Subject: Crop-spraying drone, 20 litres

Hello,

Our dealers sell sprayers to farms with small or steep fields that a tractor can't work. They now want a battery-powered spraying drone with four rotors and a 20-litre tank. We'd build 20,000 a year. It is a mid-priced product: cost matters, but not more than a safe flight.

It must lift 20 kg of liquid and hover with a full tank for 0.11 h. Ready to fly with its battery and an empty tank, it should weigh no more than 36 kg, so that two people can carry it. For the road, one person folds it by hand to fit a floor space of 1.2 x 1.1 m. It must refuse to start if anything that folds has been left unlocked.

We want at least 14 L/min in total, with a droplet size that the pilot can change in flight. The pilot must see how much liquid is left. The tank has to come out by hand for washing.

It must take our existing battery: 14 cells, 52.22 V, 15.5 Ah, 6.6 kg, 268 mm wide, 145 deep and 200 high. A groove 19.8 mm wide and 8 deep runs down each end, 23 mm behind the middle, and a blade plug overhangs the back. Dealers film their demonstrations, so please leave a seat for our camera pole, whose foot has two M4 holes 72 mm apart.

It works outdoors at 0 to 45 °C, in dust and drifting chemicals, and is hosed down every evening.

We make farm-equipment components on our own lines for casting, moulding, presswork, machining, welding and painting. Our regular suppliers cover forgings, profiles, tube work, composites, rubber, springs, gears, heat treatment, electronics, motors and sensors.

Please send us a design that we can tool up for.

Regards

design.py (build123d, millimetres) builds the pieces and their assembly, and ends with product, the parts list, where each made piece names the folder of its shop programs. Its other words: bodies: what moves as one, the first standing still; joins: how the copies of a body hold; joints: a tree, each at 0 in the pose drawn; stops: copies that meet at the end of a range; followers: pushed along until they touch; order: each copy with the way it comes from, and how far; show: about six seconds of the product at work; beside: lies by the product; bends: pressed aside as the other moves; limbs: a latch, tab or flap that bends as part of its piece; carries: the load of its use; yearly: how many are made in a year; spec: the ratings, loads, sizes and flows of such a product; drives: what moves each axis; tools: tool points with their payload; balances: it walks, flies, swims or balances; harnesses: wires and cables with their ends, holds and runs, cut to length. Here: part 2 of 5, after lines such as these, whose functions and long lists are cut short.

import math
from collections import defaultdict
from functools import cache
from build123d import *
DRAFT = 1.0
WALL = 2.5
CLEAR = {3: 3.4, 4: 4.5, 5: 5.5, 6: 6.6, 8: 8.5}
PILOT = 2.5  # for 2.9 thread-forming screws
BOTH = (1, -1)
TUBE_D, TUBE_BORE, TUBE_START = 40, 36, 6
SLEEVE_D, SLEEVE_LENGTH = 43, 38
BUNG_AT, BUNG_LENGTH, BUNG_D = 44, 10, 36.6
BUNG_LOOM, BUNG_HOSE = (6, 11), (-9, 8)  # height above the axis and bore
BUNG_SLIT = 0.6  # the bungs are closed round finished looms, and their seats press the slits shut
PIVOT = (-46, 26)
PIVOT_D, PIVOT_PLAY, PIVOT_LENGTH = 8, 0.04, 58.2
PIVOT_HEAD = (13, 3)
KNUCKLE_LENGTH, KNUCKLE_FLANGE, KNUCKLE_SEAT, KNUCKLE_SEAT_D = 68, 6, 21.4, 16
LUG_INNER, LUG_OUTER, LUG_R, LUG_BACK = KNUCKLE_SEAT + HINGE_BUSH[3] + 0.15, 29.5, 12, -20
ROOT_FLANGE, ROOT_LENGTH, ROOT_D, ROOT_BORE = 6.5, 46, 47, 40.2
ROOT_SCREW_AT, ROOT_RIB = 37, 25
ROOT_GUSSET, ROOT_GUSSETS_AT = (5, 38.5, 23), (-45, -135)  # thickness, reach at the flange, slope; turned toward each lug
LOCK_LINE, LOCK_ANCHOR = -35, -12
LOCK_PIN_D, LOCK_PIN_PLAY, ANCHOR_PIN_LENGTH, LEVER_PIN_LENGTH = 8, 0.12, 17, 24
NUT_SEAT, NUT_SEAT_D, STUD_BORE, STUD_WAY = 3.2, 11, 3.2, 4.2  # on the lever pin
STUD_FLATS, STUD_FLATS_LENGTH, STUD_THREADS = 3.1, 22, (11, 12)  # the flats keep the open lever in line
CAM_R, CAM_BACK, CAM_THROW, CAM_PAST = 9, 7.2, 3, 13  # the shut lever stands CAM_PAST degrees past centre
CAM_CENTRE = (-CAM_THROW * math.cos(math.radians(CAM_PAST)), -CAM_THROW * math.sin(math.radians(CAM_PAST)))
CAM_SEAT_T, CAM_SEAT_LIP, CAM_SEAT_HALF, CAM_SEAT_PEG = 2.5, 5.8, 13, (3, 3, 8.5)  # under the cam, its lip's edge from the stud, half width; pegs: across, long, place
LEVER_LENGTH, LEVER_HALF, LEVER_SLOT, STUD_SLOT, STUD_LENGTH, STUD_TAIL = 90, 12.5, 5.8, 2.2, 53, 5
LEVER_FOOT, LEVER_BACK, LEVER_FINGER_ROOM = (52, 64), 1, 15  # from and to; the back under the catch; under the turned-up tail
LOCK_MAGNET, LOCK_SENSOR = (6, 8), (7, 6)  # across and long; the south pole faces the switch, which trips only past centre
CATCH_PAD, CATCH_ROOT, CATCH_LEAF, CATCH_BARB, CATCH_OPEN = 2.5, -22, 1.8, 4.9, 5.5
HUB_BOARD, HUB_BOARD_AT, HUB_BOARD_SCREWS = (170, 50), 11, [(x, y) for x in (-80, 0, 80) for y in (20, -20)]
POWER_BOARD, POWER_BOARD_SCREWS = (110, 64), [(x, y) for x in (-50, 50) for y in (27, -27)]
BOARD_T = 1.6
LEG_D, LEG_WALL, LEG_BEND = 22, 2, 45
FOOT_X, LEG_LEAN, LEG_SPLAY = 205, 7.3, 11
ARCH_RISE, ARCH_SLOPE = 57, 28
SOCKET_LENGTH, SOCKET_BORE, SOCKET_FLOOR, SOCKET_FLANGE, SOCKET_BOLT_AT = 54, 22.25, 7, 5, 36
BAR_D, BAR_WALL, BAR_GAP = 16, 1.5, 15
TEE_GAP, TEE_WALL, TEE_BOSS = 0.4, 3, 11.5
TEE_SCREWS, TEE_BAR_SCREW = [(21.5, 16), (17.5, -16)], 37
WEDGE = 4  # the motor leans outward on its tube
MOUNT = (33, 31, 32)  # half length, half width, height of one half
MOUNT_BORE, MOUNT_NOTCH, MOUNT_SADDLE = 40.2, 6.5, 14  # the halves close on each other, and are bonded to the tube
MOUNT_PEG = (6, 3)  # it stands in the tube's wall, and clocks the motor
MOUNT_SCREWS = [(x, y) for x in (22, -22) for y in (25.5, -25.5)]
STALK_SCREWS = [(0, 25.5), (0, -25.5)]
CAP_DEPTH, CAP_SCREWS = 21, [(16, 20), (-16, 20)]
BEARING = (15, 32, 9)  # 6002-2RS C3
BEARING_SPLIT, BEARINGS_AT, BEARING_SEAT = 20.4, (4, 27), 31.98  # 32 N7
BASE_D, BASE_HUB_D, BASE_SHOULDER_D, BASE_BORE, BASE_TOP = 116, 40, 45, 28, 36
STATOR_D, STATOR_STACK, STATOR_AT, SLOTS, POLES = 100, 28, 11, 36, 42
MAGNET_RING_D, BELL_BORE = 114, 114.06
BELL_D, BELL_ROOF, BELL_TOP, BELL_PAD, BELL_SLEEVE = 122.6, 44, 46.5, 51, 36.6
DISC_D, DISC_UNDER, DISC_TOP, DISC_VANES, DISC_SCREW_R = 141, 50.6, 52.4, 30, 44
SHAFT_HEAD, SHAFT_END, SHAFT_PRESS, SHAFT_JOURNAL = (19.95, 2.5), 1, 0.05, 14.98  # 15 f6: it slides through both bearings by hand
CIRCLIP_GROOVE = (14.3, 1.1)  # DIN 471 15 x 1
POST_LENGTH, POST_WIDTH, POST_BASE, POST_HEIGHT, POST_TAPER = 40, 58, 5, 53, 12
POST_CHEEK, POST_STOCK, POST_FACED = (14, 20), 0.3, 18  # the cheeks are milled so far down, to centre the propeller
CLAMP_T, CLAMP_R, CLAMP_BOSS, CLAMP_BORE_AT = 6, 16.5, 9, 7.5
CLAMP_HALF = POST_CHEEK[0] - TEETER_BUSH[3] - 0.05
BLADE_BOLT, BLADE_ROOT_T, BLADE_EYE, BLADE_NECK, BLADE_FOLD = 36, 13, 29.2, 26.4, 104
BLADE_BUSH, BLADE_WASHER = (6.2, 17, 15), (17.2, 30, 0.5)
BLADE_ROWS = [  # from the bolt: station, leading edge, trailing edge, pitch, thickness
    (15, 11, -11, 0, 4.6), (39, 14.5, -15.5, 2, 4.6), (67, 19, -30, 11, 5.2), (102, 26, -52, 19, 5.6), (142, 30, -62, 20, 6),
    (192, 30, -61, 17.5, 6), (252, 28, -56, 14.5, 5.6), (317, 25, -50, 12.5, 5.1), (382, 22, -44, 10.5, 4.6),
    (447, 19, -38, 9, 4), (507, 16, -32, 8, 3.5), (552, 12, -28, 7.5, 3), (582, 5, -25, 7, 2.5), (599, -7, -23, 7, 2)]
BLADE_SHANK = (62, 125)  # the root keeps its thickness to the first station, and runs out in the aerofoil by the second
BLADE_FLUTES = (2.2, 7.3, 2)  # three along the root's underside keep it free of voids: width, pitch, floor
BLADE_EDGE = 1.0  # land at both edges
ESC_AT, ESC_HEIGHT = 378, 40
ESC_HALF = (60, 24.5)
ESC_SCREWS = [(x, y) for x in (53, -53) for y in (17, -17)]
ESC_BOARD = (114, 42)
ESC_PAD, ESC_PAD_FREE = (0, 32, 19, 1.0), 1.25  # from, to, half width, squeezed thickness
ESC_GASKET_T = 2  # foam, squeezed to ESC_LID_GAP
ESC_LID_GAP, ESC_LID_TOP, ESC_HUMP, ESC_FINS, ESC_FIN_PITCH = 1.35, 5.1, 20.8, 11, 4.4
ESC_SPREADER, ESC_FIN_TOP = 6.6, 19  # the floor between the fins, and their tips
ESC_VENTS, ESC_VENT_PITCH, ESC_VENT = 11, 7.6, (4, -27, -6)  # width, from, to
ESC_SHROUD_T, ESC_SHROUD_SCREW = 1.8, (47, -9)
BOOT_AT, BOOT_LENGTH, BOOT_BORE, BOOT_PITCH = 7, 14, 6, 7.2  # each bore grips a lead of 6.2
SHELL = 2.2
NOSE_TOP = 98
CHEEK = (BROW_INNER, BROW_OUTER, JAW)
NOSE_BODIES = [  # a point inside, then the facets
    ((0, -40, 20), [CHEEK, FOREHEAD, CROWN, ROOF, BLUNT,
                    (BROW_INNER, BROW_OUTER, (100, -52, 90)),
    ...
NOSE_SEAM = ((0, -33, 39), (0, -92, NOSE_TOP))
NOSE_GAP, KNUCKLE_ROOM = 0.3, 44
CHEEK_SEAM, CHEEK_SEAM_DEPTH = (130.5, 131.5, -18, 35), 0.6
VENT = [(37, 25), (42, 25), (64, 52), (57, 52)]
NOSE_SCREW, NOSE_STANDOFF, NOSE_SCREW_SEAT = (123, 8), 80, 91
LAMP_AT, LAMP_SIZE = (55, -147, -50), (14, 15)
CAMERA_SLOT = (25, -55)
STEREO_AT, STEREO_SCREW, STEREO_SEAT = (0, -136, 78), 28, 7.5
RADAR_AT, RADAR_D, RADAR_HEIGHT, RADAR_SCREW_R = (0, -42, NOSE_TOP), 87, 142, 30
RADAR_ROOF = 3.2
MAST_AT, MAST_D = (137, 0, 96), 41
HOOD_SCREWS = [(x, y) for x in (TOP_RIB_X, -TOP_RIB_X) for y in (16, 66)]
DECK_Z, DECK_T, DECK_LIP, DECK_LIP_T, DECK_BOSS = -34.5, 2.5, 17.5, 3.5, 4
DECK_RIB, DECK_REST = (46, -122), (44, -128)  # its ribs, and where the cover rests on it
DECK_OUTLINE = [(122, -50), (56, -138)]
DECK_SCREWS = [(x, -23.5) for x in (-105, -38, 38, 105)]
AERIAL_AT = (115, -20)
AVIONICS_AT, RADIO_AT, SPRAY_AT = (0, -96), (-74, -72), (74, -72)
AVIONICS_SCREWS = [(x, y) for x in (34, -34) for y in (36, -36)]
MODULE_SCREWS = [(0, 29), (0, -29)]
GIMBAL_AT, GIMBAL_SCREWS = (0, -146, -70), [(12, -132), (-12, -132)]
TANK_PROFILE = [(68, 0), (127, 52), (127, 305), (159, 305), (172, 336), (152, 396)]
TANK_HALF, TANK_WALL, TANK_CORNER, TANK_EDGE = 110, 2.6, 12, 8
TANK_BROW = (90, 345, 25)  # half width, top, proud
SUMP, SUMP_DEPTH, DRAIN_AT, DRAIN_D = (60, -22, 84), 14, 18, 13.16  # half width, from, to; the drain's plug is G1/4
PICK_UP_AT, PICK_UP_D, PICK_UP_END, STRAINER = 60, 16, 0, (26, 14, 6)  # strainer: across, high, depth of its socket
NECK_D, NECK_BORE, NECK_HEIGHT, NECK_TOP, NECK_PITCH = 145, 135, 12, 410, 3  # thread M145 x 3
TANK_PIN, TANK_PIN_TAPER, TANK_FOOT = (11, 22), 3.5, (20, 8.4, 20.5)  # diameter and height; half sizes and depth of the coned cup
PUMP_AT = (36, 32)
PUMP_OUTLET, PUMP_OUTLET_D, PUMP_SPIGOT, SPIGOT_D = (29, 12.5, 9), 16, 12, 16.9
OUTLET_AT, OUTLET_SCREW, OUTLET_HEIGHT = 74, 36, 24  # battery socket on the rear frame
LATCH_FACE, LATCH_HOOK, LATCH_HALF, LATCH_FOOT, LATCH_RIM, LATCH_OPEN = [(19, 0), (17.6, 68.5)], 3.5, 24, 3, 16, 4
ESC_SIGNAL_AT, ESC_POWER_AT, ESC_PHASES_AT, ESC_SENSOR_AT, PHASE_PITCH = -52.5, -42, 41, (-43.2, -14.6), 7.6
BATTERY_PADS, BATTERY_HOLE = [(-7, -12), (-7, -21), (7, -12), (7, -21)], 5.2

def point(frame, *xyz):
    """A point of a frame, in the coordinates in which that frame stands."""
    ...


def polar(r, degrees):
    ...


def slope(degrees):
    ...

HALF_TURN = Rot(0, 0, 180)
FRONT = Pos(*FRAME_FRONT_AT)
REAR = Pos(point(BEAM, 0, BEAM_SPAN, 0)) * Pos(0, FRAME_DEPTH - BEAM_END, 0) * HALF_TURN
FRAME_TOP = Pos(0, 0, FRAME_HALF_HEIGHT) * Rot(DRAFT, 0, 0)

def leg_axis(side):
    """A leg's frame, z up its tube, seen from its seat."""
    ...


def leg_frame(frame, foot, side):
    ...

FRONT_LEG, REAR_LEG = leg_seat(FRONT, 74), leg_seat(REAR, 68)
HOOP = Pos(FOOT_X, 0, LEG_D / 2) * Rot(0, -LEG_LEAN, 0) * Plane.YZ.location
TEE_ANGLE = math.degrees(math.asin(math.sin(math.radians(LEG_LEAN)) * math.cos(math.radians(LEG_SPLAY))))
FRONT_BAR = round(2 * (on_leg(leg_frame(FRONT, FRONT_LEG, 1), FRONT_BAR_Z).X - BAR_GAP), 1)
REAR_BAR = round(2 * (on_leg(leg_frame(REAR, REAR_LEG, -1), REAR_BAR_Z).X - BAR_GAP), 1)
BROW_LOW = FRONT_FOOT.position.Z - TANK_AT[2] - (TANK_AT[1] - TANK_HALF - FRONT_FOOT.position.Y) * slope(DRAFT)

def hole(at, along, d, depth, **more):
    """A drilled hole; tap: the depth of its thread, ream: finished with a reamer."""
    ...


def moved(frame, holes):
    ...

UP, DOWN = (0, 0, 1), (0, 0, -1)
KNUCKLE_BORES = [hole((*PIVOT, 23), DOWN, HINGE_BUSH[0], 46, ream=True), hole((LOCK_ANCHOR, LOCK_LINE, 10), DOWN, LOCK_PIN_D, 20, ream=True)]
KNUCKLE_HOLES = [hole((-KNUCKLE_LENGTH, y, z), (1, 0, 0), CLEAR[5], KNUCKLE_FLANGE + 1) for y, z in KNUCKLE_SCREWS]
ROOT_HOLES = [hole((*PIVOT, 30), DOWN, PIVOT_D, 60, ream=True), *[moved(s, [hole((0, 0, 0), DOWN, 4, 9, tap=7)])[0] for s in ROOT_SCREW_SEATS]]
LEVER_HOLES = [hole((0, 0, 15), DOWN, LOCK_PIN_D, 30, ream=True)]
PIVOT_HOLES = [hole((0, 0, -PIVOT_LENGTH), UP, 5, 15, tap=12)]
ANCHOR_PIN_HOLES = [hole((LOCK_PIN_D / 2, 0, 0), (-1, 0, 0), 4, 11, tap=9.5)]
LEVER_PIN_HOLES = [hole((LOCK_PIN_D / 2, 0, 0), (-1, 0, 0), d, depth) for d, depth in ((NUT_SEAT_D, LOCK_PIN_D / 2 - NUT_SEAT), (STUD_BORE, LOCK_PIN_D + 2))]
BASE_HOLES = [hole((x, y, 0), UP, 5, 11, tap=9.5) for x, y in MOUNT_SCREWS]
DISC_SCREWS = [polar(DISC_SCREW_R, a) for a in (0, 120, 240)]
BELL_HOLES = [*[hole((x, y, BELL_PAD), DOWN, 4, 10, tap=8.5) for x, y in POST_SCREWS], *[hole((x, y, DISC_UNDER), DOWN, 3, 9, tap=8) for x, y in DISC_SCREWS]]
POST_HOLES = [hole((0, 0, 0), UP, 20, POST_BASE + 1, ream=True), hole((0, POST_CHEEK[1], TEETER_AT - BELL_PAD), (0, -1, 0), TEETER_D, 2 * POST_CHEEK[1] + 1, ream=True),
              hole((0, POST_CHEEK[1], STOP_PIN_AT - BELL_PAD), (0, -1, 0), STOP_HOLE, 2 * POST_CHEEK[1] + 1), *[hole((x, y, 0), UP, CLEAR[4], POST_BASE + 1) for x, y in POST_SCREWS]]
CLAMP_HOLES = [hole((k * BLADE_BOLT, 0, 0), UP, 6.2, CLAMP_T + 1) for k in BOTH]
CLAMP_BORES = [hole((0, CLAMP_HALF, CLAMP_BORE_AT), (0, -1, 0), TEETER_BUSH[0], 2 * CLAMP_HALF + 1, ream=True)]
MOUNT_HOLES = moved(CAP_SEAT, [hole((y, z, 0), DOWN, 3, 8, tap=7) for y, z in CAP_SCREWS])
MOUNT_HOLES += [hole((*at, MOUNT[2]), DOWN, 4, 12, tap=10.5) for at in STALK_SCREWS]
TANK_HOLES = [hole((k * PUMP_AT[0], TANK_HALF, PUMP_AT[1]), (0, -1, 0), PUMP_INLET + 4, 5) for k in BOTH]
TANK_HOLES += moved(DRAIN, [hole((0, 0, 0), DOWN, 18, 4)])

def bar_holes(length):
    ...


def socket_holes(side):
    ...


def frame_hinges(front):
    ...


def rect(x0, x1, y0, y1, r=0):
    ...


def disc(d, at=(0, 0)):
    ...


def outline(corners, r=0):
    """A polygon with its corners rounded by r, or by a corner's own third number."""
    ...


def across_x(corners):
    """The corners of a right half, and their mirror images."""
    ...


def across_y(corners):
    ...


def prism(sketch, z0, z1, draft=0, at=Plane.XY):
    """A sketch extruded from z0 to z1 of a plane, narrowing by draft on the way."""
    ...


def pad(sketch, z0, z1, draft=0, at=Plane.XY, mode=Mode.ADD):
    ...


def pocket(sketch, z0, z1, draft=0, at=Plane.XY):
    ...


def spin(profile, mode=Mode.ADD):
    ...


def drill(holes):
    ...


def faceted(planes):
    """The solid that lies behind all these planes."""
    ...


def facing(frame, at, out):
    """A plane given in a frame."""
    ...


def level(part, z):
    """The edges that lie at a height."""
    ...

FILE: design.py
def make_battery_latch():
    (foot, _), (back, top) = LATCH_FACE
    near, far, rear = OUTLET_SCREW - 7, OUTLET_SCREW + 9, foot + 7
    with BuildPart() as latch:
        pad(outline([*LATCH_FACE, (back - LATCH_HOOK, top), (back - LATCH_HOOK + 0.1, top + 1), (back, top + 12), (back + 1.8, top + 12), (foot + 3, 0)]), -LATCH_HALF, LATCH_HALF, at=Plane.YZ)
        pad(rect(-LATCH_HALF, LATCH_HALF, 0, 30), 0, top + 12, DRAFT, mode=Mode.INTERSECT)
        pad(outline(across_x([(far, rear, 4), (far, -7, 1), (near, -7, 4), (near, foot, 2)])), 0, LATCH_FOOT)
        pad(outline(across_x([(far, rear, 4), (far, -7, 1), (far - 3.4, -7, 1), (far - 3.4, rear - 3.4, 1)])), LATCH_FOOT, LATCH_RIM, DRAFT)
        pad(rect(-LATCH_HALF + 1, LATCH_HALF - 1, foot + 2, rear - 2), LATCH_FOOT, LATCH_RIM, DRAFT)
        for k in BOTH:
            pocket(disc(CLEAR[4], (k * OUTLET_SCREW, 0)), 0, LATCH_FOOT)
        add(latch_core(), mode=Mode.SUBTRACT)
    return latch.part


def latch_core():
    foot = LATCH_FACE[0][0]
    return prism(rect(1.5 - LATCH_HALF, LATCH_HALF - 1.5, foot + 2.5, foot + 4.8, 1), 0, LATCH_RIM - 2.5, DRAFT)


# ---------------------------------------------------------------- landing gear
def hoop_corners():
    """The hoop's middle line in its own plane, from the front socket to the rear one, before the corners are rounded."""
    half = []
    for leg, out in ((leg_frame(FRONT, FRONT_LEG, 1), -1), (leg_frame(REAR, REAR_LEG, -1), 1)):
        top = point(HOOP.inverse() * leg, 0, 0, -SOCKET_FLOOR)
        down = Vector(out * math.sin(math.radians(LEG_SPLAY)), -math.cos(math.radians(LEG_SPLAY)))
        tangent = (top.Y - LEG_BEND * (1 + math.sin(math.radians(LEG_SPLAY)))) / -down.Y
        top = Vector(top.X, top.Y)
        foot = top + down * (tangent + LEG_BEND * slope((90 + LEG_SPLAY + ARCH_SLOPE) / 2))
        half.append([top, foot, Vector(foot.X - out * (ARCH_RISE - foot.Y) / slope(ARCH_SLOPE), ARCH_RISE)])
    return half[0] + half[1][::-1]


def make_leg_hoop():
    corners = hoop_corners()
    with BuildPart() as hoop:
        with BuildLine() as path:
            FilletPolyline(*corners, radius=LEG_BEND)
        with BuildSketch(Plane(corners[0], z_dir=corners[1] - corners[0])):
            Circle(LEG_D / 2)
            Circle(LEG_D / 2 - LEG_WALL, mode=Mode.SUBTRACT)
        sweep(path=path.line)
        for top, foot in (corners[:2], corners[:-3:-1]):
            down = (foot - top).normalized()
            square = down.cross(Vector(UP))
            drill([hole(top + down * (SOCKET_BOLT_AT - SOCKET_FLOOR) - square * LEG_D, square, CLEAR[4], 2 * LEG_D)])
    return hoop.part


SOCKET_FLAT = 16  # the cross bolt's seats


def leg_socket(side, raw):
    flange = leg_axis(side).inverse()
    with BuildPart() as socket:
        pad(disc(33), 8, -SOCKET_LENGTH, 2.4)
        flat = SOCKET_FLAT + (SOCKET_BOLT_AT + 8) * slope(0.7)
        pad(rect(-5.5, 5.5, -flat, flat, 1.5), 8, -SOCKET_BOLT_AT - 7, 0.7)
        add(prism(rect(0, -side * 42, -3.5, 3.5), 12, -50, DRAFT) & prism(outline([(0, 14), (-side * 42, 14), (-side * 12, -48), (0, -48)]), -5, 5, at=Plane.XZ))
        split(bisect_by=Plane(flange), keep=Keep.BOTTOM)
        pad(outline(across_y([(side * 19, 11), (-side * 4, 28), (-side * 21, 28), (-side * 39.5, 16)]), 4), 0, -SOCKET_FLANGE, 16, flange)
        pocket(disc(LEG_D - 0.4), -SOCKET_LENGTH, -SOCKET_FLOOR, 1.2)
        pocket(disc(17), -SOCKET_FLOOR, 8, 2)
        if not raw:
            drill(socket_holes(side))
            spin([(0, -SOCKET_FLOOR), (SOCKET_BORE / 2, -SOCKET_FLOOR), (0, SOCKET_BORE / 2 * slope(31) - SOCKET_FLOOR)], Mode.SUBTRACT)  # the drill's point
    return socket.part


def make_leg_socket_a(raw=False):
    return leg_socket(1, raw)


def make_leg_socket_b(raw=False):
    return leg_socket(-1, raw)


def cross_bar(length):
    with BuildPart() as bar:
        with BuildSketch(Plane.YZ):
            Circle(BAR_D / 2)
            Circle(BAR_D / 2 - BAR_WALL, mode=Mode.SUBTRACT)
        extrude(amount=length / 2, both=True)
        drill(bar_holes(length))
    return bar.part


def make_front_cross_bar():
    return cross_bar(FRONT_BAR)


def make_rear_cross_bar():
    return cross_bar(REAR_BAR)


def tee_bores(hand):
    """The leg and the bar as they lie in a tee half."""
    return [prism(disc(LEG_D), -45, 45, at=Rot(0, 0, -hand * TEE_ANGLE) * Plane.XZ.location), prism(disc(BAR_D), 0, 55, at=Plane.YZ)]


def tee_half(hand):
    leg = Rot(0, 0, -hand * TEE_ANGLE)
    with BuildPart() as tee:
        add(prism(disc(LEG_D + 2 * TEE_WALL), -40, 40, at=leg * Plane.XZ.location) & prism(rect(-20, 20, -33, 33), 0, 20, 2, leg))
        add(prism(disc(BAR_D + 2 * TEE_WALL), 0, 50, at=Plane.YZ) & prism(rect(0, 45, -20, 20), 0, 20, 2))
        pad(outline([(8, hand * 30), (17, hand * 29), (38, hand * 8), (36, -hand * 8), (9, -hand * 32), (0, -hand * 31)]), 0, TEE_GAP + TEE_WALL, 2)
        pad(disc(8.4, (TEE_BAR_SCREW, 0)), 0, TEE_BOSS, 2)
        add(tee_bores(hand), mode=Mode.SUBTRACT)
        split(bisect_by=Plane.XY.offset(TEE_GAP))
        for x, y in TEE_SCREWS:
            pocket(disc(CLEAR[3] + 0.2, (x, hand * y)), 4, 0, DRAFT)
        pocket(disc(CLEAR[3] + 0.2, (TEE_BAR_SCREW, 0)), TEE_BOSS, 6, DRAFT)
    return tee.part


def make_tee_half_a():
    return tee_half(1)


def make_tee_half_b():
    return tee_half(-1)


# ---------------------------------------------------------------- folding hinge and lock
def make_knuckle(raw=False):
    base = -KNUCKLE_LENGTH
    with BuildPart() as knuckle:
        pad(rect(-23, 38, -22.1, 22.1, 3), base, 0, DRAFT, Plane.YZ)
        pad(rect(-25, 24, -34, 34, 6), base, base + KNUCKLE_FLANGE, 2, Plane.YZ)
        pad(rect(-43, -20, -8.8, 8.8, 1.5), base, base + 4, 2, Plane.YZ)
        for k in BOTH:  # ribs that carry the lock's anchor pin
            pad(rect(-43, -19.5, k * 2.6, k * 9.2, 1.5), base, -4, DRAFT, Plane.YZ)
        pocket(outline([(PIVOT[0] + 7, 38), (1, 15), (1, 45), (PIVOT[0] + 7, 45)]), -30, 30)
        pocket(rect(-18.8, 45, -15.6, 15.6, 4), 0, base + KNUCKLE_FLANGE, DRAFT, Plane.YZ)  # the cables' channel, open toward the fold
        pocket(rect(-17.4, 17, -14.3, 14.3, 4), base + KNUCKLE_FLANGE, base, 3, Plane.YZ)
        if not raw:
            for k in BOTH:
                pocket(disc(KNUCKLE_SEAT_D, PIVOT), k * KNUCKLE_SEAT, k * 23)
            drill(KNUCKLE_BORES + KNUCKLE_HOLES)
    return knuckle.part


LUG_EDGE = PIVOT[1] + LUG_R + 1


def root_gusset():
    """It carries a lug's pull past the flange into the tube's socket."""
    thick, reach, fall = ROOT_GUSSET
    web = prism(rect(-thick / 2, thick / 2, ROOT_BORE / 2, reach + 1), ROOT_FLANGE, ROOT_LENGTH, DRAFT, Plane.YZ)
    return web.split(Plane((ROOT_FLANGE, 0, reach), z_dir=(slope(fall), 0, 1)), keep=Keep.BOTTOM)


def make_arm_root(raw=False):
    cast, tip = LUG_INNER - 1.3, PIVOT[0] - LUG_R
    with BuildPart() as root:
        for k in BOTH:
            pad(rect(LUG_BACK, LUG_EDGE, k * cast, k * LUG_OUTER), 0, tip, DRAFT, Plane.YZ)
        pad(outline([(0, LUG_BACK), (0, LUG_EDGE), (tip, LUG_EDGE - 1.2, LUG_R), (tip, PIVOT[1] - 7, LUG_R)]), -35, 35, mode=Mode.INTERSECT)
        pad(outline(across_y([(24.5, cast - 4), (28.5, cast), (LUG_EDGE, cast), (LUG_EDGE, LUG_OUTER), (LUG_BACK, LUG_OUTER), (-27, 15), (-40.5, 15, 3), (-40.5, 2.5), (LOCK_LINE + 3, 2.5)])),
            0, ROOT_FLANGE, 2, Plane.YZ)  # the flange, with a fork for the lock's stud
        pad(disc(ROOT_D), 0, ROOT_LENGTH, DRAFT, Plane.YZ)
        rib = ROOT_RIB + ROOT_SCREW_AT * slope(DRAFT)
        pad(rect(-6, 6, -rib, rib, 1.5), 0, ROOT_LENGTH - 2, DRAFT, Plane.YZ)
        add([Rot(turn, 0, 0) * root_gusset() for turn in ROOT_GUSSETS_AT])
        pocket(disc(ROOT_BORE - 0.6), ROOT_LENGTH, TUBE_START + 0.4, DRAFT, Plane.YZ)
        pocket(disc(35), 0, TUBE_START + 1, 6, Plane.YZ)
        for k in BOTH:
            pocket(disc(CAM_SEAT_PEG[0] + 0.15, (LOCK_LINE, k * CAM_SEAT_PEG[2])), ROOT_FLANGE, ROOT_FLANGE - CAM_SEAT_PEG[1] - 0.5, 2, Plane.YZ)
        if not raw:
            pocket(disc(ROOT_BORE), TUBE_START, ROOT_LENGTH, at=Plane.YZ)
            pocket(rect(tip - 1, 0, -45, 45), -LUG_INNER, LUG_INNER)
            drill(ROOT_HOLES)
    return root.part


def make_hinge_sleeve():
    r, (head, high) = (PIVOT_D - PIVOT_PLAY) / 2, PIVOT_HEAD
    with BuildPart() as sleeve:
        spin([(0, -PIVOT_LENGTH), (r - 0.4, -PIVOT_LENGTH), (r, 0.7 - PIVOT_LENGTH), (r, 0), (head / 2, 0), (head / 2, high - 0.6), (head / 2 - 0.6, high), (0, high)])
        drill(PIVOT_HOLES)
    return sleeve.part


def lock_pin(length, holes, keyed=False):
    with BuildPart() as pin:
        Cylinder((LOCK_PIN_D - LOCK_PIN_PLAY) / 2, length)
        chamfer(pin.edges().filter_by(GeomType.CIRCLE), 0.4)
        drill(holes)
        if keyed:
            pocket(rect(-STUD_BORE / 2, STUD_BORE / 2, -STUD_WAY / 2, STUD_WAY / 2, 0.5), -LOCK_PIN_D, LOCK_PIN_D, at=Plane.YZ)
    return pin.part


def make_anchor_pin():
    return lock_pin(ANCHOR_PIN_LENGTH, ANCHOR_PIN_HOLES)


def make_lever_pin():
    return lock_pin(LEVER_PIN_LENGTH, LEVER_PIN_HOLES, keyed=True)


def make_lock_stud():
    with BuildPart() as stud:
        add(rod(4, -STUD_LENGTH, 0))
        for k in BOTH:
            pocket(rect(k * STUD_FLATS / 2, k * 3, -3, 3), -STUD_FLATS_LENGTH, 0)
    return stud.part


def make_cam_seat():
    """It lies on the fork, x toward the tube; its lip keeps the cam from rolling off."""
    (peg, long, apart), inner = CAM_SEAT_PEG, 10.5
    with BuildPart() as shoe:
        pad(outline(across_y([(inner, CAM_SEAT_HALF, 2), (-CAM_SEAT_LIP, CAM_SEAT_HALF, 2), (-CAM_SEAT_LIP, 2.5), (3, 2.5)])), 0, CAM_SEAT_T + 1.2, DRAFT)
        pocket(disc(2 * CAM_R, (CAM_CENTRE[1], CAM_SEAT_T + CAM_R)), -20, 20, at=Plane.XZ)
        pocket(rect(CAM_CENTRE[1], 20, -20, 20), CAM_SEAT_T, 10)
        for k in BOTH:
            pad(disc(peg, (0, k * apart)), 0, -long, 2)
    return shoe.part


LEVER_SOLE = -LOCK_LINE - TUBE_D / 2 - CATCH_PAD
LEVER_TIP = (LEVER_LENGTH, -LOCK_LINE - TUBE_D / 2 - LEVER_FINGER_ROOM)


def lever_profile():
    """The lever seen along its pin: the cam, a foot that lies on the catch, and a tail turned up for a finger."""
    (x, y), (heel, toe) = CAM_CENTRE, LEVER_FOOT
    flat = math.degrees(math.asin(CAM_BACK / CAM_R))
    with BuildSketch() as sketch:
        with BuildLine():
            cam = CenterArc(CAM_CENTRE, CAM_R, 90, 90 + flat)
            Polyline(cam @ 1, (16, y - CAM_BACK), (heel, LEVER_BACK), (toe + 3, LEVER_BACK), (LEVER_LENGTH - 1, LEVER_TIP[1] - 3.5), LEVER_TIP, (toe + 1, LEVER_BACK + 5),
                     (toe, LEVER_SOLE), (heel, LEVER_SOLE), (heel - 3, 10.5), cam @ 0)
        make_face()
    return sketch.sketch


def magnet_pocket():
    return prism(disc(LOCK_MAGNET[0] + 0.5, (sum(LEVER_FOOT) / 2, 0)), -LEVER_SOLE, LOCK_MAGNET[1] + 0.3 - LEVER_SOLE, 1.5, Plane.XZ)


def lever_room():
    """Wide for the nut and its socket wrench, narrow where the stud swings and keeps the lever on its pin."""
    under = outline([(-12, -12), (5, -12), (6, -5.5), (16, -5.5), (LEVER_FOOT[0], 4), (LEVER_FOOT[0], 16), (-12, 16)])
    with BuildPart() as room:
        pad(outline(across_y([(-13, LEVER_SLOT), (7, LEVER_SLOT), (12, 8), (20, 8), (LEVER_FOOT[0] - 0.5, 4)])), -16, 12, DRAFT, Plane.XZ)
        pad(under, -20, 20, mode=Mode.INTERSECT)
        for k in BOTH:
            pocket(rect(-14, 2, k * STUD_SLOT, k * 7), 13, 0, DRAFT, Plane.XZ)
    return room.part


def make_lock_lever(raw=False):
    with BuildPart() as lever:
        pad(lever_profile(), -20, 20)
        pad(outline(across_y([(-13, LEVER_HALF), (18, LEVER_HALF), (56, 6.5), (LEVER_LENGTH + 3, 6.5)])), -15, 12, 1.5, Plane.XZ, Mode.INTERSECT)
        add([lever_room(), magnet_pocket()], mode=Mode.SUBTRACT)
        if not raw:
            drill(LEVER_HOLES)
    return lever.part


CATCH_LOW, CATCH_HOOK = TUBE_D / 2 + CATCH_PAD + 2, -LOCK_LINE - LEVER_BACK + 0.3


def catch_tube():
    return prism(disc(TUBE_D + 0.1), CATCH_ROOT - 8, 10, at=Plane.YZ)


def under_catch_leaf():
    return prism(rect(CATCH_ROOT - 0.5, 12, 3.6, 18), 10, CATCH_LOW, 0.6)


def make_lock_catch():
    """The safety catch, about the tube's axis, z toward the lever: a thumb pushes its leaf aside before the lever will lift."""
    root, t, hook = CATCH_ROOT, CATCH_LEAF, CATCH_HOOK
    with BuildPart() as catch:
        pad(outline([(root - 7, -11, 3), (9, -11, 3), (9, 4, 1), (root, 4), (root, 14.5, 1), (root - 7, 14.5, 1)]), 12, 30, 0.6)
        pad(disc(TUBE_D + 2 * CATCH_PAD), -40, 40, at=Plane.YZ, mode=Mode.INTERSECT)
        pad(outline([(root - 6.5, 11.2), (root - 0.1, 10.2), (root - 0.1, 14), (root - 6.5, 14)]), 13, hook, 0.6)
        pad(outline([(root - 1, 10.5), (-2, 7.2), (0.5, 7.2), (0.5, 7.2 + t), (-2, 7.2 + t), (root - 1, 10.5 + t)]), CATCH_LOW, hook, 0.6)
        head = outline([(7.2, CATCH_LOW), (7.05, hook), (CATCH_BARB, hook), (CATCH_BARB + 0.05, hook + 1), (7.3, hook + 6), (7.4, hook + 9), (9.1, hook + 9), (9.4, CATCH_LOW)])
        add(prism(head, -10, 10, at=Plane.YZ) & prism(rect(0, 8, 0, 12), CATCH_LOW, hook + 9, 0.6))
        add([catch_tube(), under_catch_leaf()], mode=Mode.SUBTRACT)
    return catch.part


def make_arm_sleeve():
    return ring(TUBE_D, SLEEVE_D, SLEEVE_LENGTH)


def make_cable_bung():
    with BuildPart() as bung:
        pad(disc(BUNG_D), 0, BUNG_LENGTH)
        for y, d in (BUNG_LOOM, BUNG_HOSE):
            pocket(disc(d, (0, y)), 0, BUNG_LENGTH)
        pocket(rect(-BUNG_SLIT / 2, BUNG_SLIT / 2, BUNG_LOOM[0], BUNG_D), 0, BUNG_LENGTH)
    return bung.part


# ---------------------------------------------------------------- motor mount and motor
MOUNT_TUBE = Rot(0, -WEDGE, 0)


def mount_hollows():
    """The tube less the peg, the pockets between the five saddles, and the bolt holes."""
    length, width, height = MOUNT
    with BuildPart() as hollows:
        for k in BOTH:
            for near, far in ((1.2, MOUNT_SADDLE - 1.2), (MOUNT_SADDLE + 1.2, length - 4.6)):
                pad(rect(k * near, k * far, WALL - width, width - WALL, 2), -3, height - 3, 1.5)
        for at in MOUNT_SCREWS:
            pocket(rect(at[0] - math.copysign(8, at[0]), at[0] * 2, at[1] - math.copysign(6.6, at[1]), at[1] * 2), height, -4, 1.5)
            pad(disc(7, at), -3, height - MOUNT_NOTCH, 1.4)
        for _, y in STALK_SCREWS:
            pocket(rect(-4.4, 4.4, y - math.copysign(4.4, y), 2 * y, 4), height, -4, 1.5)
        pocket(disc(MOUNT_PEG[0] + 2), height, 10, 1.5)
        pad(disc(MOUNT_BORE), -40, 40, at=MOUNT_TUBE * Plane.YZ.location)
        pocket(disc(MOUNT_PEG[0]), MOUNT_BORE / 2 + 1, MOUNT_BORE / 2 - MOUNT_PEG[1], 1.5)
    return hollows.part


def make_motor_mount_half(raw=False):
    length, width, height = MOUNT
    with BuildPart() as half:
        pad(rect(-length, length, -width, width, 5), -3, height, DRAFT)
        for x in (-13, 0, 13):
            pad(rect(x - 2.2, x + 2.2, -width - 1.5, width + 1.5, 1), -3, height - 4, DRAFT)
        add(mount_hollows(), mode=Mode.SUBTRACT)
        for x, y in MOUNT_SCREWS:  # notches for the screws' heads
            pocket(rect(x - 4.9, x + 4.9, y - math.copysign(4.9, y), 2 * y, 4.8), height, height - MOUNT_NOTCH, 3)
        split(bisect_by=Plane(MOUNT_TUBE))
        if not raw:
            drill(MOUNT_HOLES)
    return half.part


def cap_body(wall=0.0):
    corners = across_x([(17 - 0.4 * wall, wall - 25), (30 - wall, 0.4 * wall - 12), (30 - wall, 22 - 0.4 * wall), (20 - 0.4 * wall, 32 - wall)])
    return prism(outline(corners, 7 - wall), 0, CAP_DEPTH - wall, 9)


def cap_wells():
    return [prism(rect(x - 3.5, x + 3.5, y - 3.5, y + 18, 3.4), CAP_DEPTH, WALL, DRAFT) for x, y in CAP_SCREWS]


def make_end_cap():
    with BuildPart() as cap:
        add(cap_body())
        fillet(level(cap, CAP_DEPTH), 2)
        add(cap_body(2), mode=Mode.SUBTRACT)
        for x, y in CAP_SCREWS:
            add(prism(rect(x - 5.6, x + 5.6, y - 5.6, y + 16, 5), CAP_DEPTH - 1.5, 0, DRAFT) & cap_body(1))
            pocket(disc(CLEAR[3], (x, y)), 0, WALL)
        add(cap_wells(), mode=Mode.SUBTRACT)
        pocket(outline(across_x([(10.2, -1), (9.6, 17.5, 3)])), -22, -36, at=Plane.XZ)  # drain, and the way out for an atomiser's hose and cable
    return cap.part


def make_motor_base(raw=False):
    low, high = BEARINGS_AT[0] + BEARING[2], BEARINGS_AT[1]
    rim, hub, shoulder, seat_r, bore = BASE_D / 2, BASE_HUB_D / 2, BASE_SHOULDER_D / 2, BEARING_SEAT / 2, BASE_BORE / 2
    dish = [(rim, 0), (rim - 0.3, 9.5), (rim - 2.3, 9.5), (rim - 2.7, WALL, 1), (shoulder + 0.4, WALL, 1)]
    with BuildPart() as base:
        spin([(seat_r - 0.3, 0), *dish, (shoulder, STATOR_AT + 0.4), (hub + 0.8, STATOR_AT + 0.4), (hub + 0.3, BASE_TOP), (seat_r - 0.3, BASE_TOP),
              (seat_r - 0.7, high + 0.4), (bore - 0.9, high + 0.4), (bore - 0.3, low - 0.4), (seat_r - 0.8, low - 0.4)])
        for x, y in MOUNT_SCREWS:
            pad(disc(9.4, (x, y)), 1, 7.5, 3)
            pad(rect(shoulder - 1, rim - 1.5, -1.3, 1.3), 1, 6, 3, Rot(0, 0, math.degrees(math.atan2(y, x))))
        for angle in (0, 25, 72, 90, 108, 152, 208, 252, 270, 288, 335):  # cooling air comes in here
            pocket(disc(12, polar(46, angle)), WALL + 0.1, 0, 5)
        pocket(rect(-rim - 3, -39, -11.5, 11.5, 2), 10, 0, 3)  # the phase leads leave here
        if not raw:
            spin([(0, 0), (seat_r + 0.5, 0), (seat_r, 0.5), (seat_r, low), (bore, low), (bore, high), (seat_r, high), (seat_r, BASE_TOP - 0.5), (seat_r + 0.5, BASE_TOP), (0, BASE_TOP)], Mode.SUBTRACT)
            spin([(hub - 0.5, BASE_TOP), (hub, BASE_TOP - 0.5), (hub, STATOR_AT), (shoulder + 1, STATOR_AT), (shoulder + 1, BASE_TOP)], Mode.SUBTRACT)
            drill(BASE_HOLES)
    return base.part


def make_motor_bell(raw=False):
    skirt, ring_r, bore = BELL_D / 2, BELL_BORE / 2, BEARING[0] / 2
    with BuildPart() as bell:
        spin([(bore - 0.3, BELL_SLEEVE), (10, BELL_SLEEVE), (10.5, BELL_ROOF, 1), (ring_r - 1.1, BELL_ROOF, 1), (ring_r - 0.3, STATOR_AT), (skirt - 0.6, STATOR_AT), (skirt, BELL_ROOF, 0.8),
              (DISC_D / 2, BELL_ROOF), (DISC_D / 2 - 0.1, BELL_TOP), (33, BELL_TOP), (32.7, BELL_PAD), (bore - 0.8, BELL_PAD)])
        with PolarLocations(0, 6, 30):
            pocket(outline(across_y([(35, 12), (50, 21), (54.5, 8)]), 2.5), BELL_TOP, BELL_ROOF, 5)
        for at in DISC_SCREWS:
            pad(disc(7.6, at), BELL_TOP, DISC_UNDER, 3)
        if not raw:
            spin([(50, STATOR_AT), (ring_r + 0.5, STATOR_AT), (ring_r, STATOR_AT + 0.5), (ring_r, STATOR_AT + STATOR_STACK), (50, STATOR_AT + STATOR_STACK)], Mode.SUBTRACT)
            pocket(disc(BEARING[0]), BELL_SLEEVE, BELL_PAD)
            drill(BELL_HOLES)
    return bell.part


def make_motor_shaft():
    r, tight, head, top = SHAFT_JOURNAL / 2, (BEARING[0] + SHAFT_PRESS) / 2, SHAFT_HEAD[0] / 2, BELL_PAD + SHAFT_HEAD[1]
    groove, clip = CIRCLIP_GROOVE[0] / 2, BEARINGS_AT[0]
    with BuildPart() as shaft:
        spin([(0, SHAFT_END), (r - 0.5, SHAFT_END), (r, SHAFT_END + 0.5), (r, BELL_SLEEVE + 0.5), (tight, BELL_SLEEVE + 1.5), (tight, BELL_PAD), (head, BELL_PAD), (head, top), (0, top)])
        spin([(groove, clip - CIRCLIP_GROOVE[1]), (r + 1, clip - CIRCLIP_GROOVE[1]), (r + 1, clip), (groove, clip)], Mode.SUBTRACT)
    return shaft.part


def make_cooling_disc():
    with BuildPart() as fan:
        spin([(36, DISC_UNDER), (DISC_D / 2, DISC_UNDER), (DISC_D / 2, DISC_TOP), (36.2, DISC_TOP)])
        with PolarLocations(0, DISC_VANES):
            pad(rect(56, DISC_D / 2 - 0.3, -0.8, 0.8), DISC_UNDER, BELL_TOP, 1.5)
        for at in DISC_SCREWS:
            pocket(disc(CLEAR[3], at), DISC_UNDER, DISC_TOP)
    return fan.part


# ---------------------------------------------------------------- propeller
POST_INSIDE = POST_CHEEK[0] - POST_STOCK
POST_PROFILE = across_x([(POST_WIDTH / 2, 0, 0.5), (POST_WIDTH / 2, POST_BASE, 0.5), (POST_CHEEK[1], POST_BASE, 1), (POST_CHEEK[1], POST_HEIGHT, 2), (POST_INSIDE, POST_HEIGHT, 1.5), (POST_INSIDE, POST_BASE, 2)])


def make_hub_post():
    with BuildPart() as post:
        pad(outline(POST_PROFILE), -POST_LENGTH / 2, POST_LENGTH / 2, at=Plane.YZ)
        pad(outline(across_x([(POST_LENGTH / 2, 0), (POST_LENGTH / 2 - POST_HEIGHT * slope(POST_TAPER), POST_HEIGHT)])), -POST_WIDTH, POST_WIDTH, at=Plane.XZ, mode=Mode.INTERSECT)
        pocket(rect(-POST_LENGTH, POST_LENGTH, -POST_CHEEK[0], POST_CHEEK[0]), POST_HEIGHT - POST_FACED, POST_HEIGHT)
        drill(POST_HOLES)
    return post.part


def make_blade_clamp(raw=False):
    with BuildPart() as clamp:
        with BuildSketch() as plan:
            Rectangle(2 * BLADE_BOLT, 25)
            with Locations((BLADE_BOLT, 0), (-BLADE_BOLT, 0)):
                Circle(CLAMP_R)
            fillet([v for v in plan.vertices() if abs(v.Y) > 10], 8)
        extrude(amount=CLAMP_T, taper=5)
        fillet(level(clamp, CLAMP_T), 1.5)
        crown = outline(across_x([(CLAMP_BOSS + 3, 0), (CLAMP_BOSS - 1.5, CLAMP_T + CLAMP_BOSS, 6)]))
        add(prism(crown, -20, 20, at=Plane.XZ) & prism(rect(-15, 15, -CLAMP_HALF - 2, CLAMP_HALF + 2), 0, 15, 5))
        add(prism(outline(across_x([(25, 5), (4, 11)])), -10, 10, at=Plane.XZ) & prism(rect(-30, 30, -4, 4), 4, 15, 7))
        if not raw:
            for k in BOTH:
                pocket(rect(-CLAMP_BOSS - 4, CLAMP_BOSS + 4, k * CLAMP_HALF, k * 20), 0, 20)
            drill(CLAMP_HOLES + CLAMP_BORES)
    return clamp.part


def blade_point(row, hand, f, skin=0):
    """A point at the fraction f of a station's chord, on its upper skin (1), lower skin (-1) or middle line (0)."""
    x, lead, trail, pitch, thick = row
    y = lead + (trail - lead) * f
    camber = 0.16 * (lead - trail) * f * (1 - f) * min(pitch / 7, 1)
    half = BLADE_EDGE / 2 + (thick - BLADE_EDGE) / 2 * 2.6 * math.sqrt(f) * (1 - f) if skin else 0
    return Vector(x, hand * y, y * slope(pitch) + camber + skin * half)

def blade_cores(hand):
    """The bore, and the flutes, which lie along the load and run out gently."""
    half, (width, pitch, floor) = BLADE_ROOT_T / 2, BLADE_FLUTES
    cores = [prism(disc(BLADE_BUSH[1] + 0.45), -half, half, 0.5)]
    for y in (-pitch, 0, pitch):
        ramp = BLADE_SHANK[1] - 13 + 2 * hand * y
        side = prism(outline([(0, -half), (0, floor), (ramp, floor, 40), (ramp + 40, -half)]), -20, 20, at=Plane.XZ)
        cores.append(prism(rect(7.5 if y else 11, ramp + 40, y - width / 2, y + width / 2, 1), -half, floor + 1, DRAFT) & side)
    return cores


def blade(hand):
    neck, half, (full, run_out) = BLADE_NECK / 2, BLADE_ROOT_T / 2, BLADE_SHANK
    sections = []
    for row in BLADE_ROWS:
        upper, lower = ([blade_point(row, hand, f, skin) for f in (0, 0.04, 0.13, 0.3, 0.5, 0.75, 1)] for skin in BOTH)
        skins = [Edge.make_spline(line, parameters=[0, 0.06, 0.16, 0.32, 0.52, 0.76, 1]) for line in (upper, lower)]
        sections.append(Face(Wire([skins[0], Edge.make_line(upper[-1], lower[-1]), skins[1], Edge.make_line(lower[0], upper[0])])))
    with BuildSketch() as root:
        Circle(BLADE_EYE / 2)
        add(outline(across_y([(0, neck), (full, neck), (run_out, 7)])))
        fillet(root.vertices().filter_by_position(Axis.X, 1, BLADE_EYE / 2), 10)
    with BuildPart() as part:
        for k in BOTH:
            pad(root.sketch, 0, k * half, DRAFT)
        pad(outline([(-20, -half), (full, -half), (run_out + 1, 3), (run_out + 1, 3.5), (full, half), (-20, half)]), -20, 20, at=Plane.XZ, mode=Mode.INTERSECT)
        loft(sections)
        add(blade_cores(hand), mode=Mode.SUBTRACT)
    return part.part


def make_blade_ccw():
    return blade(1)


def make_blade_cw():
    return blade(-1)


# ---------------------------------------------------------------- speed controller
def saddle_tube():
    return prism(disc(TUBE_D + 0.2, (0, -ESC_HEIGHT)), -70, 70, at=Plane.YZ)


def saddle_room():
    length, width = ESC_HALF
    with BuildPart() as room:
        pad(rect(3 - length, length - 3, 4.3 - width, width - 4.3, 3), 0, -ESC_HEIGHT + 2, 2.6)
        for x, y in ESC_SCREWS:
            pocket(rect(x - math.copysign(4.2, x), x * 2, y - math.copysign(4.2, y), y * 2, 4), -ESC_HEIGHT, 0, DRAFT)
            pocket(rect(math.copysign(ESC_SHROUD_SCREW[0] - 3.6, x), x * 2, math.copysign(16.6, y), y * 2), -ESC_HEIGHT, ESC_SHROUD_SCREW[1] + 3.5, DRAFT)
        add(saddle_tube(), mode=Mode.SUBTRACT)
    return room.part


SADDLE_HALF, SADDLE_DRAFT = ESC_HALF[1] - ESC_SHROUD_T, 1.5
SADDLE_SIDES = [turn * Pos(0, -SADDLE_HALF) * Rot(SADDLE_DRAFT, 0, 0) * Plane.XZ.location for turn in (Location(), HALF_TURN)]
ESC_SHROUD_SCREWS = [(k * ESC_SHROUD_SCREW[0], ESC_SHROUD_SCREW[1]) for k in BOTH]
SADDLE_HOLES = [h for side in SADDLE_SIDES for h in moved(side, [hole((*at, 0), DOWN, PILOT, 6.5) for at in ESC_SHROUD_SCREWS])]


def make_esc_saddle(raw=False):
    length, width = ESC_HALF
    with BuildPart() as saddle:
        pad(rect(0.5 - length, length - 0.5, -SADDLE_HALF, SADDLE_HALF, 4), 0, 1 - ESC_HEIGHT, SADDLE_DRAFT)
        pad(rect(-length, length, -width, width, 5), 0, -3, DRAFT)
        add([saddle_room(), saddle_tube()], mode=Mode.SUBTRACT)
        for at in ESC_SCREWS:
            pocket(disc(PILOT + 0.1, at), 0, -9, 0.6)
            pocket(disc(4.2, at), -ESC_HEIGHT, -9, 0.8)
        if not raw:
            drill(SADDLE_HOLES)
    return saddle.part


ESC_SHROUD_TOP = -3.2


def shroud_section(wall=0.0):
    """The room in the shroud, which lies on the saddle's sides and runs round under the tube, or its outside."""
    top, keel = SADDLE_HALF + wall, -ESC_HEIGHT - TUBE_D / 2 - 0.1 - wall
    waist = (top - (ESC_HEIGHT - 1) * slope(SADDLE_DRAFT), 1 - ESC_HEIGHT)
    rim = (top + ESC_SHROUD_TOP * slope(SADDLE_DRAFT), ESC_SHROUD_TOP)
    with BuildSketch() as sketch:
        with BuildLine():
            sides = Polyline(*across_x([waist, rim]))
            ThreePointArc(sides @ 1, (0, keel), sides @ 0)
        make_face()
    return sketch.sketch


def shroud_openings(side):
    """The vents and screw holes of one side."""
    width, low, high = ESC_VENT
    vents = [rect(x - width / 2, x + width / 2, low, high, 1.6) for x in (ESC_VENT_PITCH * (n - (ESC_VENTS - 1) / 2) for n in range(ESC_VENTS))]
    return [prism(opening, side * ESC_HALF[1], side * (SADDLE_HALF - 2), DRAFT, Plane.XZ) for opening in vents + [disc(CLEAR[3], at) for at in ESC_SHROUD_SCREWS]]


def make_esc_shroud():
    length = ESC_HALF[0] - 2
    with BuildPart() as shroud:
        pad(shroud_section(ESC_SHROUD_T), -length, length, at=Plane.YZ)
        pad(rect(-length, length, -40, 40), ESC_SHROUD_TOP, -2 * ESC_HEIGHT, DRAFT, mode=Mode.INTERSECT)
        pocket(shroud_section(), -length, length, at=Plane.YZ)
        for k in BOTH:
            add(shroud_openings(k), mode=Mode.SUBTRACT)
    return shroud.part


def lid_body(wall=0.0):
    """The lid without its fins, or the room in it."""
    length, width = ESC_HALF
    low = ESC_LID_GAP
    with BuildPart() as lid:
        pad(rect(wall - length, length - wall, wall - width, width - wall, 5 - wall), low, BOARD_T + ESC_PAD[3] if wall else ESC_LID_TOP, 3)
        pad(rect(wall - 48.5, -wall, wall + 0.8 - width, width - 0.8 - wall, 6 - wall), low, ESC_HUMP - wall, 7)
        pad(rect(31 + wall, length - 0.4 - wall, wall - 13.8, 13.8 - wall, 3.4 - wall), low, 15.5 - wall, 3)
    return lid.part


def make_esc_lid():
    with BuildPart() as lid:
        add(lid_body())
        pad(rect(-3, ESC_PAD[1] + 1, -ESC_PAD[2] - 1, ESC_PAD[2] + 1, 1), ESC_LID_TOP, ESC_SPREADER, 3)
        with Locations((6.5, 0)), GridLocations(ESC_FIN_PITCH, 0, ESC_FINS, 1):
            add(prism(rect(-1, 1, -25, 25), ESC_LID_TOP - 0.5, ESC_FIN_TOP, 1.5) & prism(outline(across_x([(24.2, 4), (22.8, ESC_FIN_TOP)])), -3, 3, at=Plane.YZ))
        add(lid_body(2), mode=Mode.SUBTRACT)
        for at in ESC_SCREWS:
            pad(disc(7, at), ESC_LID_TOP - 1, BOARD_T, 3)
            pocket(disc(CLEAR[3] + 0.3, at), BOARD_T, ESC_LID_TOP, 3)
        pocket(outline(across_x([(11.2, 0), (10.7, 11, 2.5)])), ESC_HALF[0] - 5, ESC_HALF[0] + 1, at=Plane.YZ)
    return lid.part


def esc_gasket_corners():
    """Its outline, and its window round the board."""
    return [across_x([(x, -y, r), (x, y, r)]) for x, y, r in ((*ESC_HALF, 5), (ESC_BOARD[0] / 2 + 0.2, ESC_BOARD[1] / 2 + 0.2, 3.2))]


def make_esc_gasket():
    edge, window = esc_gasket_corners()
    with BuildPart() as gasket:
        pad(outline(edge), 0, ESC_GASKET_T)
        pocket(outline(window), 0, ESC_GASKET_T)
    return gasket.part


BOOT = Pos(ESC_HALF[0], 0, ESC_LID_GAP) * Rot(0, -3, 0) * Pos(0, 0, BOOT_AT - ESC_LID_GAP) * Plane.YZ.location


BOOT_BORES = [(k * BOOT_PITCH, 0) for k in (-1, 0, 1)]


def make_phase_boot():
    with BuildPart() as boot:
        pad(rect(-13.6, 13.6, -BOOT_AT - 2.5, 7, 3), 0, 4, 2)
        pad(rect(-12.4, 12.4, -5.6, 5.6, 5), 4, BOOT_LENGTH, 2)
        for at in BOOT_BORES:
            pocket(disc(BOOT_BORE + 0.25, at), 0, BOOT_LENGTH, 0.5)
    return boot.part


def bare_board(size, screws, wires=(), wire_hole=4.4):
    with BuildPart() as board:
        pad(rect(-size[0] / 2, size[0] / 2, -size[1] / 2, size[1] / 2, 3), 0, BOARD_T)
        with Locations(*screws):
            Hole(1.6)
        for at in wires:
            pocket(disc(wire_hole, at), 0, BOARD_T)
    return board.part


def make_esc_board():
    return bare_board(ESC_BOARD, ESC_SCREWS, [(ESC_POWER_AT, k * 7) for k in BOTH])


def make_power_board():
    return bare_board(POWER_BOARD, POWER_BOARD_SCREWS, BATTERY_PADS, BATTERY_HOLE)


def make_distribution_board():
    return bare_board(HUB_BOARD, HUB_BOARD_SCREWS)


# ---------------------------------------------------------------- nose
@cache
def nose_skin(wall=0.0):
    """The whole nose as one solid, or the room in it."""
    with BuildPart() as skin:
        for inside, facets in NOSE_BODIES:
            planes = []
            for corners in facets:
                a, b, c = map(Vector, corners)
                out = (b - a).cross(c - a).normalized()
                out *= math.copysign(1, out.dot(a - Vector(inside)))
                planes += [Plane((k * a.X, a.Y, a.Z), z_dir=(k * out.X, out.Y, out.Z)).offset(-wall) for k in (BOTH if abs(out.X) > 1e-6 else (1,))]
            add(faceted(planes))
    return skin.part


SEAM = Plane(NOSE_SEAM[0], z_dir=(Vector(NOSE_SEAM[1]) - Vector(NOSE_SEAM[0])).cross(Vector(1, 0, 0)))


def cover_side():
    """All that lies ahead of the hood, the frame and the knuckles."""
    return faceted([SEAM, Plane((0, -2, 0), z_dir=(0, 1, 0)), *[facing(hinge, (0, -KNUCKLE_ROOM, 0), (0, 1, 0)) for hinge in frame_hinges(True)]])


def cover_wells():
    return [prism(disc(8.8, (k * NOSE_SCREW[0], NOSE_SCREW[1])), 110, NOSE_SCREW_SEAT, DRAFT, Plane.XZ) for k in BOTH]


def stereo_cores():
    return [prism(disc(3.6, (k * STEREO_SCREW, STEREO_AT[2])), 105, -STEREO_AT[1] - 9, 0.6, Plane.XZ) for k in BOTH]


def cheek_seam(side):
    a, b, c = (Vector(side * x, y, z) for x, y, z in CHEEK)
    near, far, low, high = CHEEK_SEAM
    floor = Plane(a, z_dir=(c - a).cross(b - a) * side).offset(-CHEEK_SEAM_DEPTH)
    return prism(rect(side * near, side * far, low, high), 92, 84, DRAFT, Plane.XZ).split(floor)


def make_nose_cover():
    x, z = NOSE_SCREW
    with BuildPart() as room:
        add(nose_skin(SHELL))
        for k in BOTH:
            pocket(disc(13.4, (k * x, z)), 110, NOSE_SCREW_SEAT - SHELL, DRAFT, Plane.XZ)
            pocket(disc(9, (k * x, z)), NOSE_SCREW_SEAT, NOSE_STANDOFF, DRAFT, Plane.XZ)
            low = DECK_Z + DECK_T - 0.3
            pocket(rect(k * (DECK_REST[0] - 1.4), k * (DECK_REST[0] + 1.4), low, low + 22), 190, -DECK_REST[1], 0.6, Plane.XZ)  # bears on the deck when the nose is pushed down
    with BuildPart() as cover:
        add(nose_skin())
        for k, hinge in zip(BOTH, frame_hinges(True)):
            ear = faceted([facing(hinge, (0, -KNUCKLE_ROOM - SHELL, 0), (0, -1, 0))])  # the ears hide the knuckles
            add(ear & prism(outline([(k * 150, -24), (k * 185, -22, 4), (k * 185, 11, 4), (k * 150, 20)]), 10, 70, 1.5, Plane.XZ))
            pad(disc(7.4, (k * STEREO_SCREW, STEREO_AT[2])), 105, -STEREO_AT[1], DRAFT, Plane.XZ)
        add(room.part, mode=Mode.SUBTRACT)
        add(cover_side(), mode=Mode.INTERSECT)
        add(cover_wells() + stereo_cores(), mode=Mode.SUBTRACT)
        for k in BOTH:
            pocket(disc(CLEAR[4] + 0.4, (k * x, z)), NOSE_STANDOFF, NOSE_SCREW_SEAT, DRAFT, Plane.XZ)
            add(cheek_seam(k), mode=Mode.SUBTRACT)
            pocket(outline([(k * u, v) for u, v in VENT]), 140, 195, 0.6, Plane.XZ)
            pocket(rect(-LAMP_SIZE[0] / 2, LAMP_SIZE[0] / 2, -LAMP_SIZE[1] / 2, LAMP_SIZE[1] / 2, 2), -30, 30, 0.6, Pos(k * LAMP_AT[0], *LAMP_AT[1:]) * Plane.XZ.location)
            pocket(disc(PILOT, (k * STEREO_SCREW, STEREO_AT[2])), -STEREO_AT[1] - 9, -STEREO_AT[1], at=Plane.XZ)
            pocket(outline(across_x([(7, 0), (6, AERIAL_AT[1] - 7, 4)])), -60, -30, at=Pos(k * AERIAL_AT[0], 0))
        pocket(disc(12, (0, STEREO_AT[2])), 100, 135, 0.6, Plane.XZ)
        pocket(rect(-CAMERA_SLOT[0] - 1.6, CAMERA_SLOT[0] + 1.6, -90, CAMERA_SLOT[1] + 1.6, 4), 0, 195, 0.6, Plane.XZ)
    return cover.part


def hood_body(wall=0.0):
    """The hood with its two masts and four screw wells, or the room in it."""
    with BuildPart() as hood:
        add(nose_skin(wall))
        for k in BOTH:
            pad(disc(MAST_D + 1.6 - 2 * wall, (k * MAST_AT[0], MAST_AT[1])), 52, MAST_AT[2] - wall, DRAFT)
        for at in HOOD_SCREWS:
            pocket(disc(14 + 2 * wall, at), 62, -1 if wall else 3, 2, FRAME_TOP)
    return hood.part


def hood_side():
    return faceted([SEAM.offset(NOSE_GAP).reverse(), facing(FRAME_TOP, (0, 0, 0), DOWN)])


RADAR_SCREWS = [polar(RADAR_SCREW_R, a) for a in (30, 150, 270)]


def make_nose_hood():
    with BuildPart() as hood:
        add(hood_body())
        add(hood_body(SHELL), mode=Mode.SUBTRACT)
        add(prism(rect(-70, 70, -88, 46, 6), NOSE_TOP - 1, NOSE_TOP - RADAR_ROOF, 30) & nose_skin(SHELL / 2))
        add(hood_side(), mode=Mode.INTERSECT)
        for at in HOOD_SCREWS:
            pocket(disc(CLEAR[4] + 0.4, at), -1, 4, 2, FRAME_TOP)
        for d, at in [(18, (0, 0)), *[(CLEAR[3], at) for at in RADAR_SCREWS]]:
            pocket(disc(d + 0.1, at), -RADAR_ROOF - 0.5, 1, DRAFT, Pos(*RADAR_AT))
        for k in BOTH:
            pocket(disc(CLEAR[8], (k * MAST_AT[0], MAST_AT[1])), MAST_AT[2] - 3, MAST_AT[2] + 1, DRAFT)
    return hood.part


DECK_BOSSES = [(x + dx, y + dy) for (x, y), screws in ((AVIONICS_AT, AVIONICS_SCREWS), (RADIO_AT, MODULE_SCREWS), (SPRAY_AT, MODULE_SCREWS)) for dx, dy in screws]
DECK_DRILLED = [*[hole((*at, DECK_T), DOWN, 3, 10, tap=8.5) for at in DECK_BOSSES], *[hole((x, 0, z - DECK_Z), (0, -1, 0), CLEAR[4], 6) for x, z in DECK_SCREWS]]
DECK_HOLES = [*[(CLEAR[3], at) for at in GIMBAL_SCREWS], *[(CLEAR[6], (k * AERIAL_AT[0], AERIAL_AT[1])) for k in BOTH], (22, (0, -44))]


def make_nose_deck(raw=False):
    t, half, lean = DECK_T, DECK_OUTLINE[0][0], slope(0.6)
    seat_z = DECK_SCREWS[0][1] - DECK_Z
    with BuildPart() as deck:
        pad(outline(across_x([(half, -1), *[(x, y, 4) for x, y in DECK_OUTLINE]])), 0, t, 0.6)
        pad(rect(-half, half, -DECK_LIP_T - seat_z * lean, 0.6), 0, DECK_LIP, 0.6)
        for k in BOTH:
            rib = prism(rect(k * (DECK_RIB[0] - 1.5), k * (DECK_RIB[0] + 1.5), DECK_RIB[1], -1), 0, DECK_LIP, DRAFT)
            add(rib & prism(outline([(0, 0), (0, DECK_LIP), (DECK_RIB[1], t + 2), (DECK_RIB[1], 0)]), -half, half, at=Plane.YZ))
        for at in DECK_BOSSES:
            pad(disc(7, at), 0, -DECK_BOSS, 3)
        for d, at in DECK_HOLES:
            pocket(disc(d + 0.2, at), t, 0, 2)
        if not raw:
            pocket(rect(-half, half, 0, 1), 0, DECK_LIP)
            drill(DECK_DRILLED)
    return deck.part


# ---------------------------------------------------------------- tank and pumps
def tank_body(wall=0.0, neck_top=NECK_TOP):
    """The tank as one solid, or the room in it."""
    (width, high, proud), low = TANK_BROW, BROW_LOW
    with BuildSketch() as profile:
        add(outline(across_x([(x, z, TANK_EDGE - 1 if k == 2 else TANK_CORNER) for k, (x, z) in enumerate(TANK_PROFILE)])))
        if wall:
            offset(amount=-wall)
    with BuildPart() as tank:
        at_depth = lambda y: [e for e in tank.edges() if all(abs((e @ t).Y - y) < 1e-3 for t in (0, 0.4, 1))]
        for k in BOTH:
            pad(profile.sketch, 0, k * (TANK_HALF - wall), DRAFT, Plane.XZ)
        fillet(at_depth(TANK_HALF - wall) + at_depth(wall - TANK_HALF), TANK_EDGE - wall)
        pad(rect(wall - width, width - wall, low + wall, high - wall, 14 - wall), TANK_HALF - wall, TANK_HALF + proud - wall, DRAFT, Plane.XZ)  # rests on the front load cell
        fillet(at_depth(wall - TANK_HALF - proud), 6 - wall)
        fillet([e for e in at_depth(wall - TANK_HALF) if abs(e.center().X) < width + 1 and low - 1 < e.center().Z < high + 1], 3 + wall)
        half, *ends = SUMP
        for y in ends:
            pad(rect(wall - half, half - wall, wall - SUMP_DEPTH, 30, 8 - wall), 0, math.copysign(wall, y) - y, DRAFT, Plane.XZ)
        sunk = lambda edges: [e for e in edges if e.center().Z < wall + 2 and abs(e.center().X) < half + 1 and ends[0] - 1 < e.center().Y < ends[1] + 1]
        on_floor = lambda e: all(abs((e @ t).Z - wall - abs((e @ t).Y) * slope(DRAFT)) < 1e-3 for t in (0, 0.5, 1))
        fillet([e for y in ends for e in sunk(at_depth(y - math.copysign(wall, y))) if not on_floor(e)], 5 - wall)
        fillet([e for e in sunk(tank.edges()) if on_floor(e) and abs(e.center().Y) > 1], 2 + wall)
        shoulder, neck = NECK_TOP - NECK_HEIGHT, NECK_BORE / 2 - wall
        spin([(0, shoulder - 11), (neck + 11 - 0.4 * wall, shoulder - 11), (neck, shoulder - 0.4 * wall), (neck, neck_top + wall), (0, neck_top + wall)])
    return tank.part


def make_tank():
    with BuildPart() as tank:
        add(tank_body())
        add(tank_body(TANK_WALL), mode=Mode.SUBTRACT)
        drill(TANK_HOLES)
    return tank.part


def make_tank_foot():
    length, width, depth = TANK_FOOT
    with BuildPart() as foot:
        pad(rect(-length, length, -width, width, 3), 0, WALL, DRAFT)
        pad(disc(2 * width - 0.2), WALL, WALL + depth, 0.6)
        pocket(disc(TANK_PIN[0] + 2), WALL + depth, WALL, TANK_PIN_TAPER)
    return foot.part


PICK_UP_RUN, PICK_UP_DROP = TANK_HALF - TANK_WALL - 0.4 - PICK_UP_AT, PUMP_AT[1] - PICK_UP_END


def pick_up_bores():
    """The level leg with its socket for the pump's spigot, and the leg that dips into the sump."""
    bore, socket = PICK_UP_D - 3.6, PICK_UP_RUN - PUMP_SPIGOT + TANK_WALL
    level_leg = prism(disc(SPIGOT_D), PICK_UP_RUN, socket, 0.6, Plane.YZ) + prism(disc(bore + 0.6), socket, -5, 0.6, Plane.YZ)
    return level_leg, prism(disc(bore), PICK_UP_DROP, 0, 0.6, Plane.XZ)
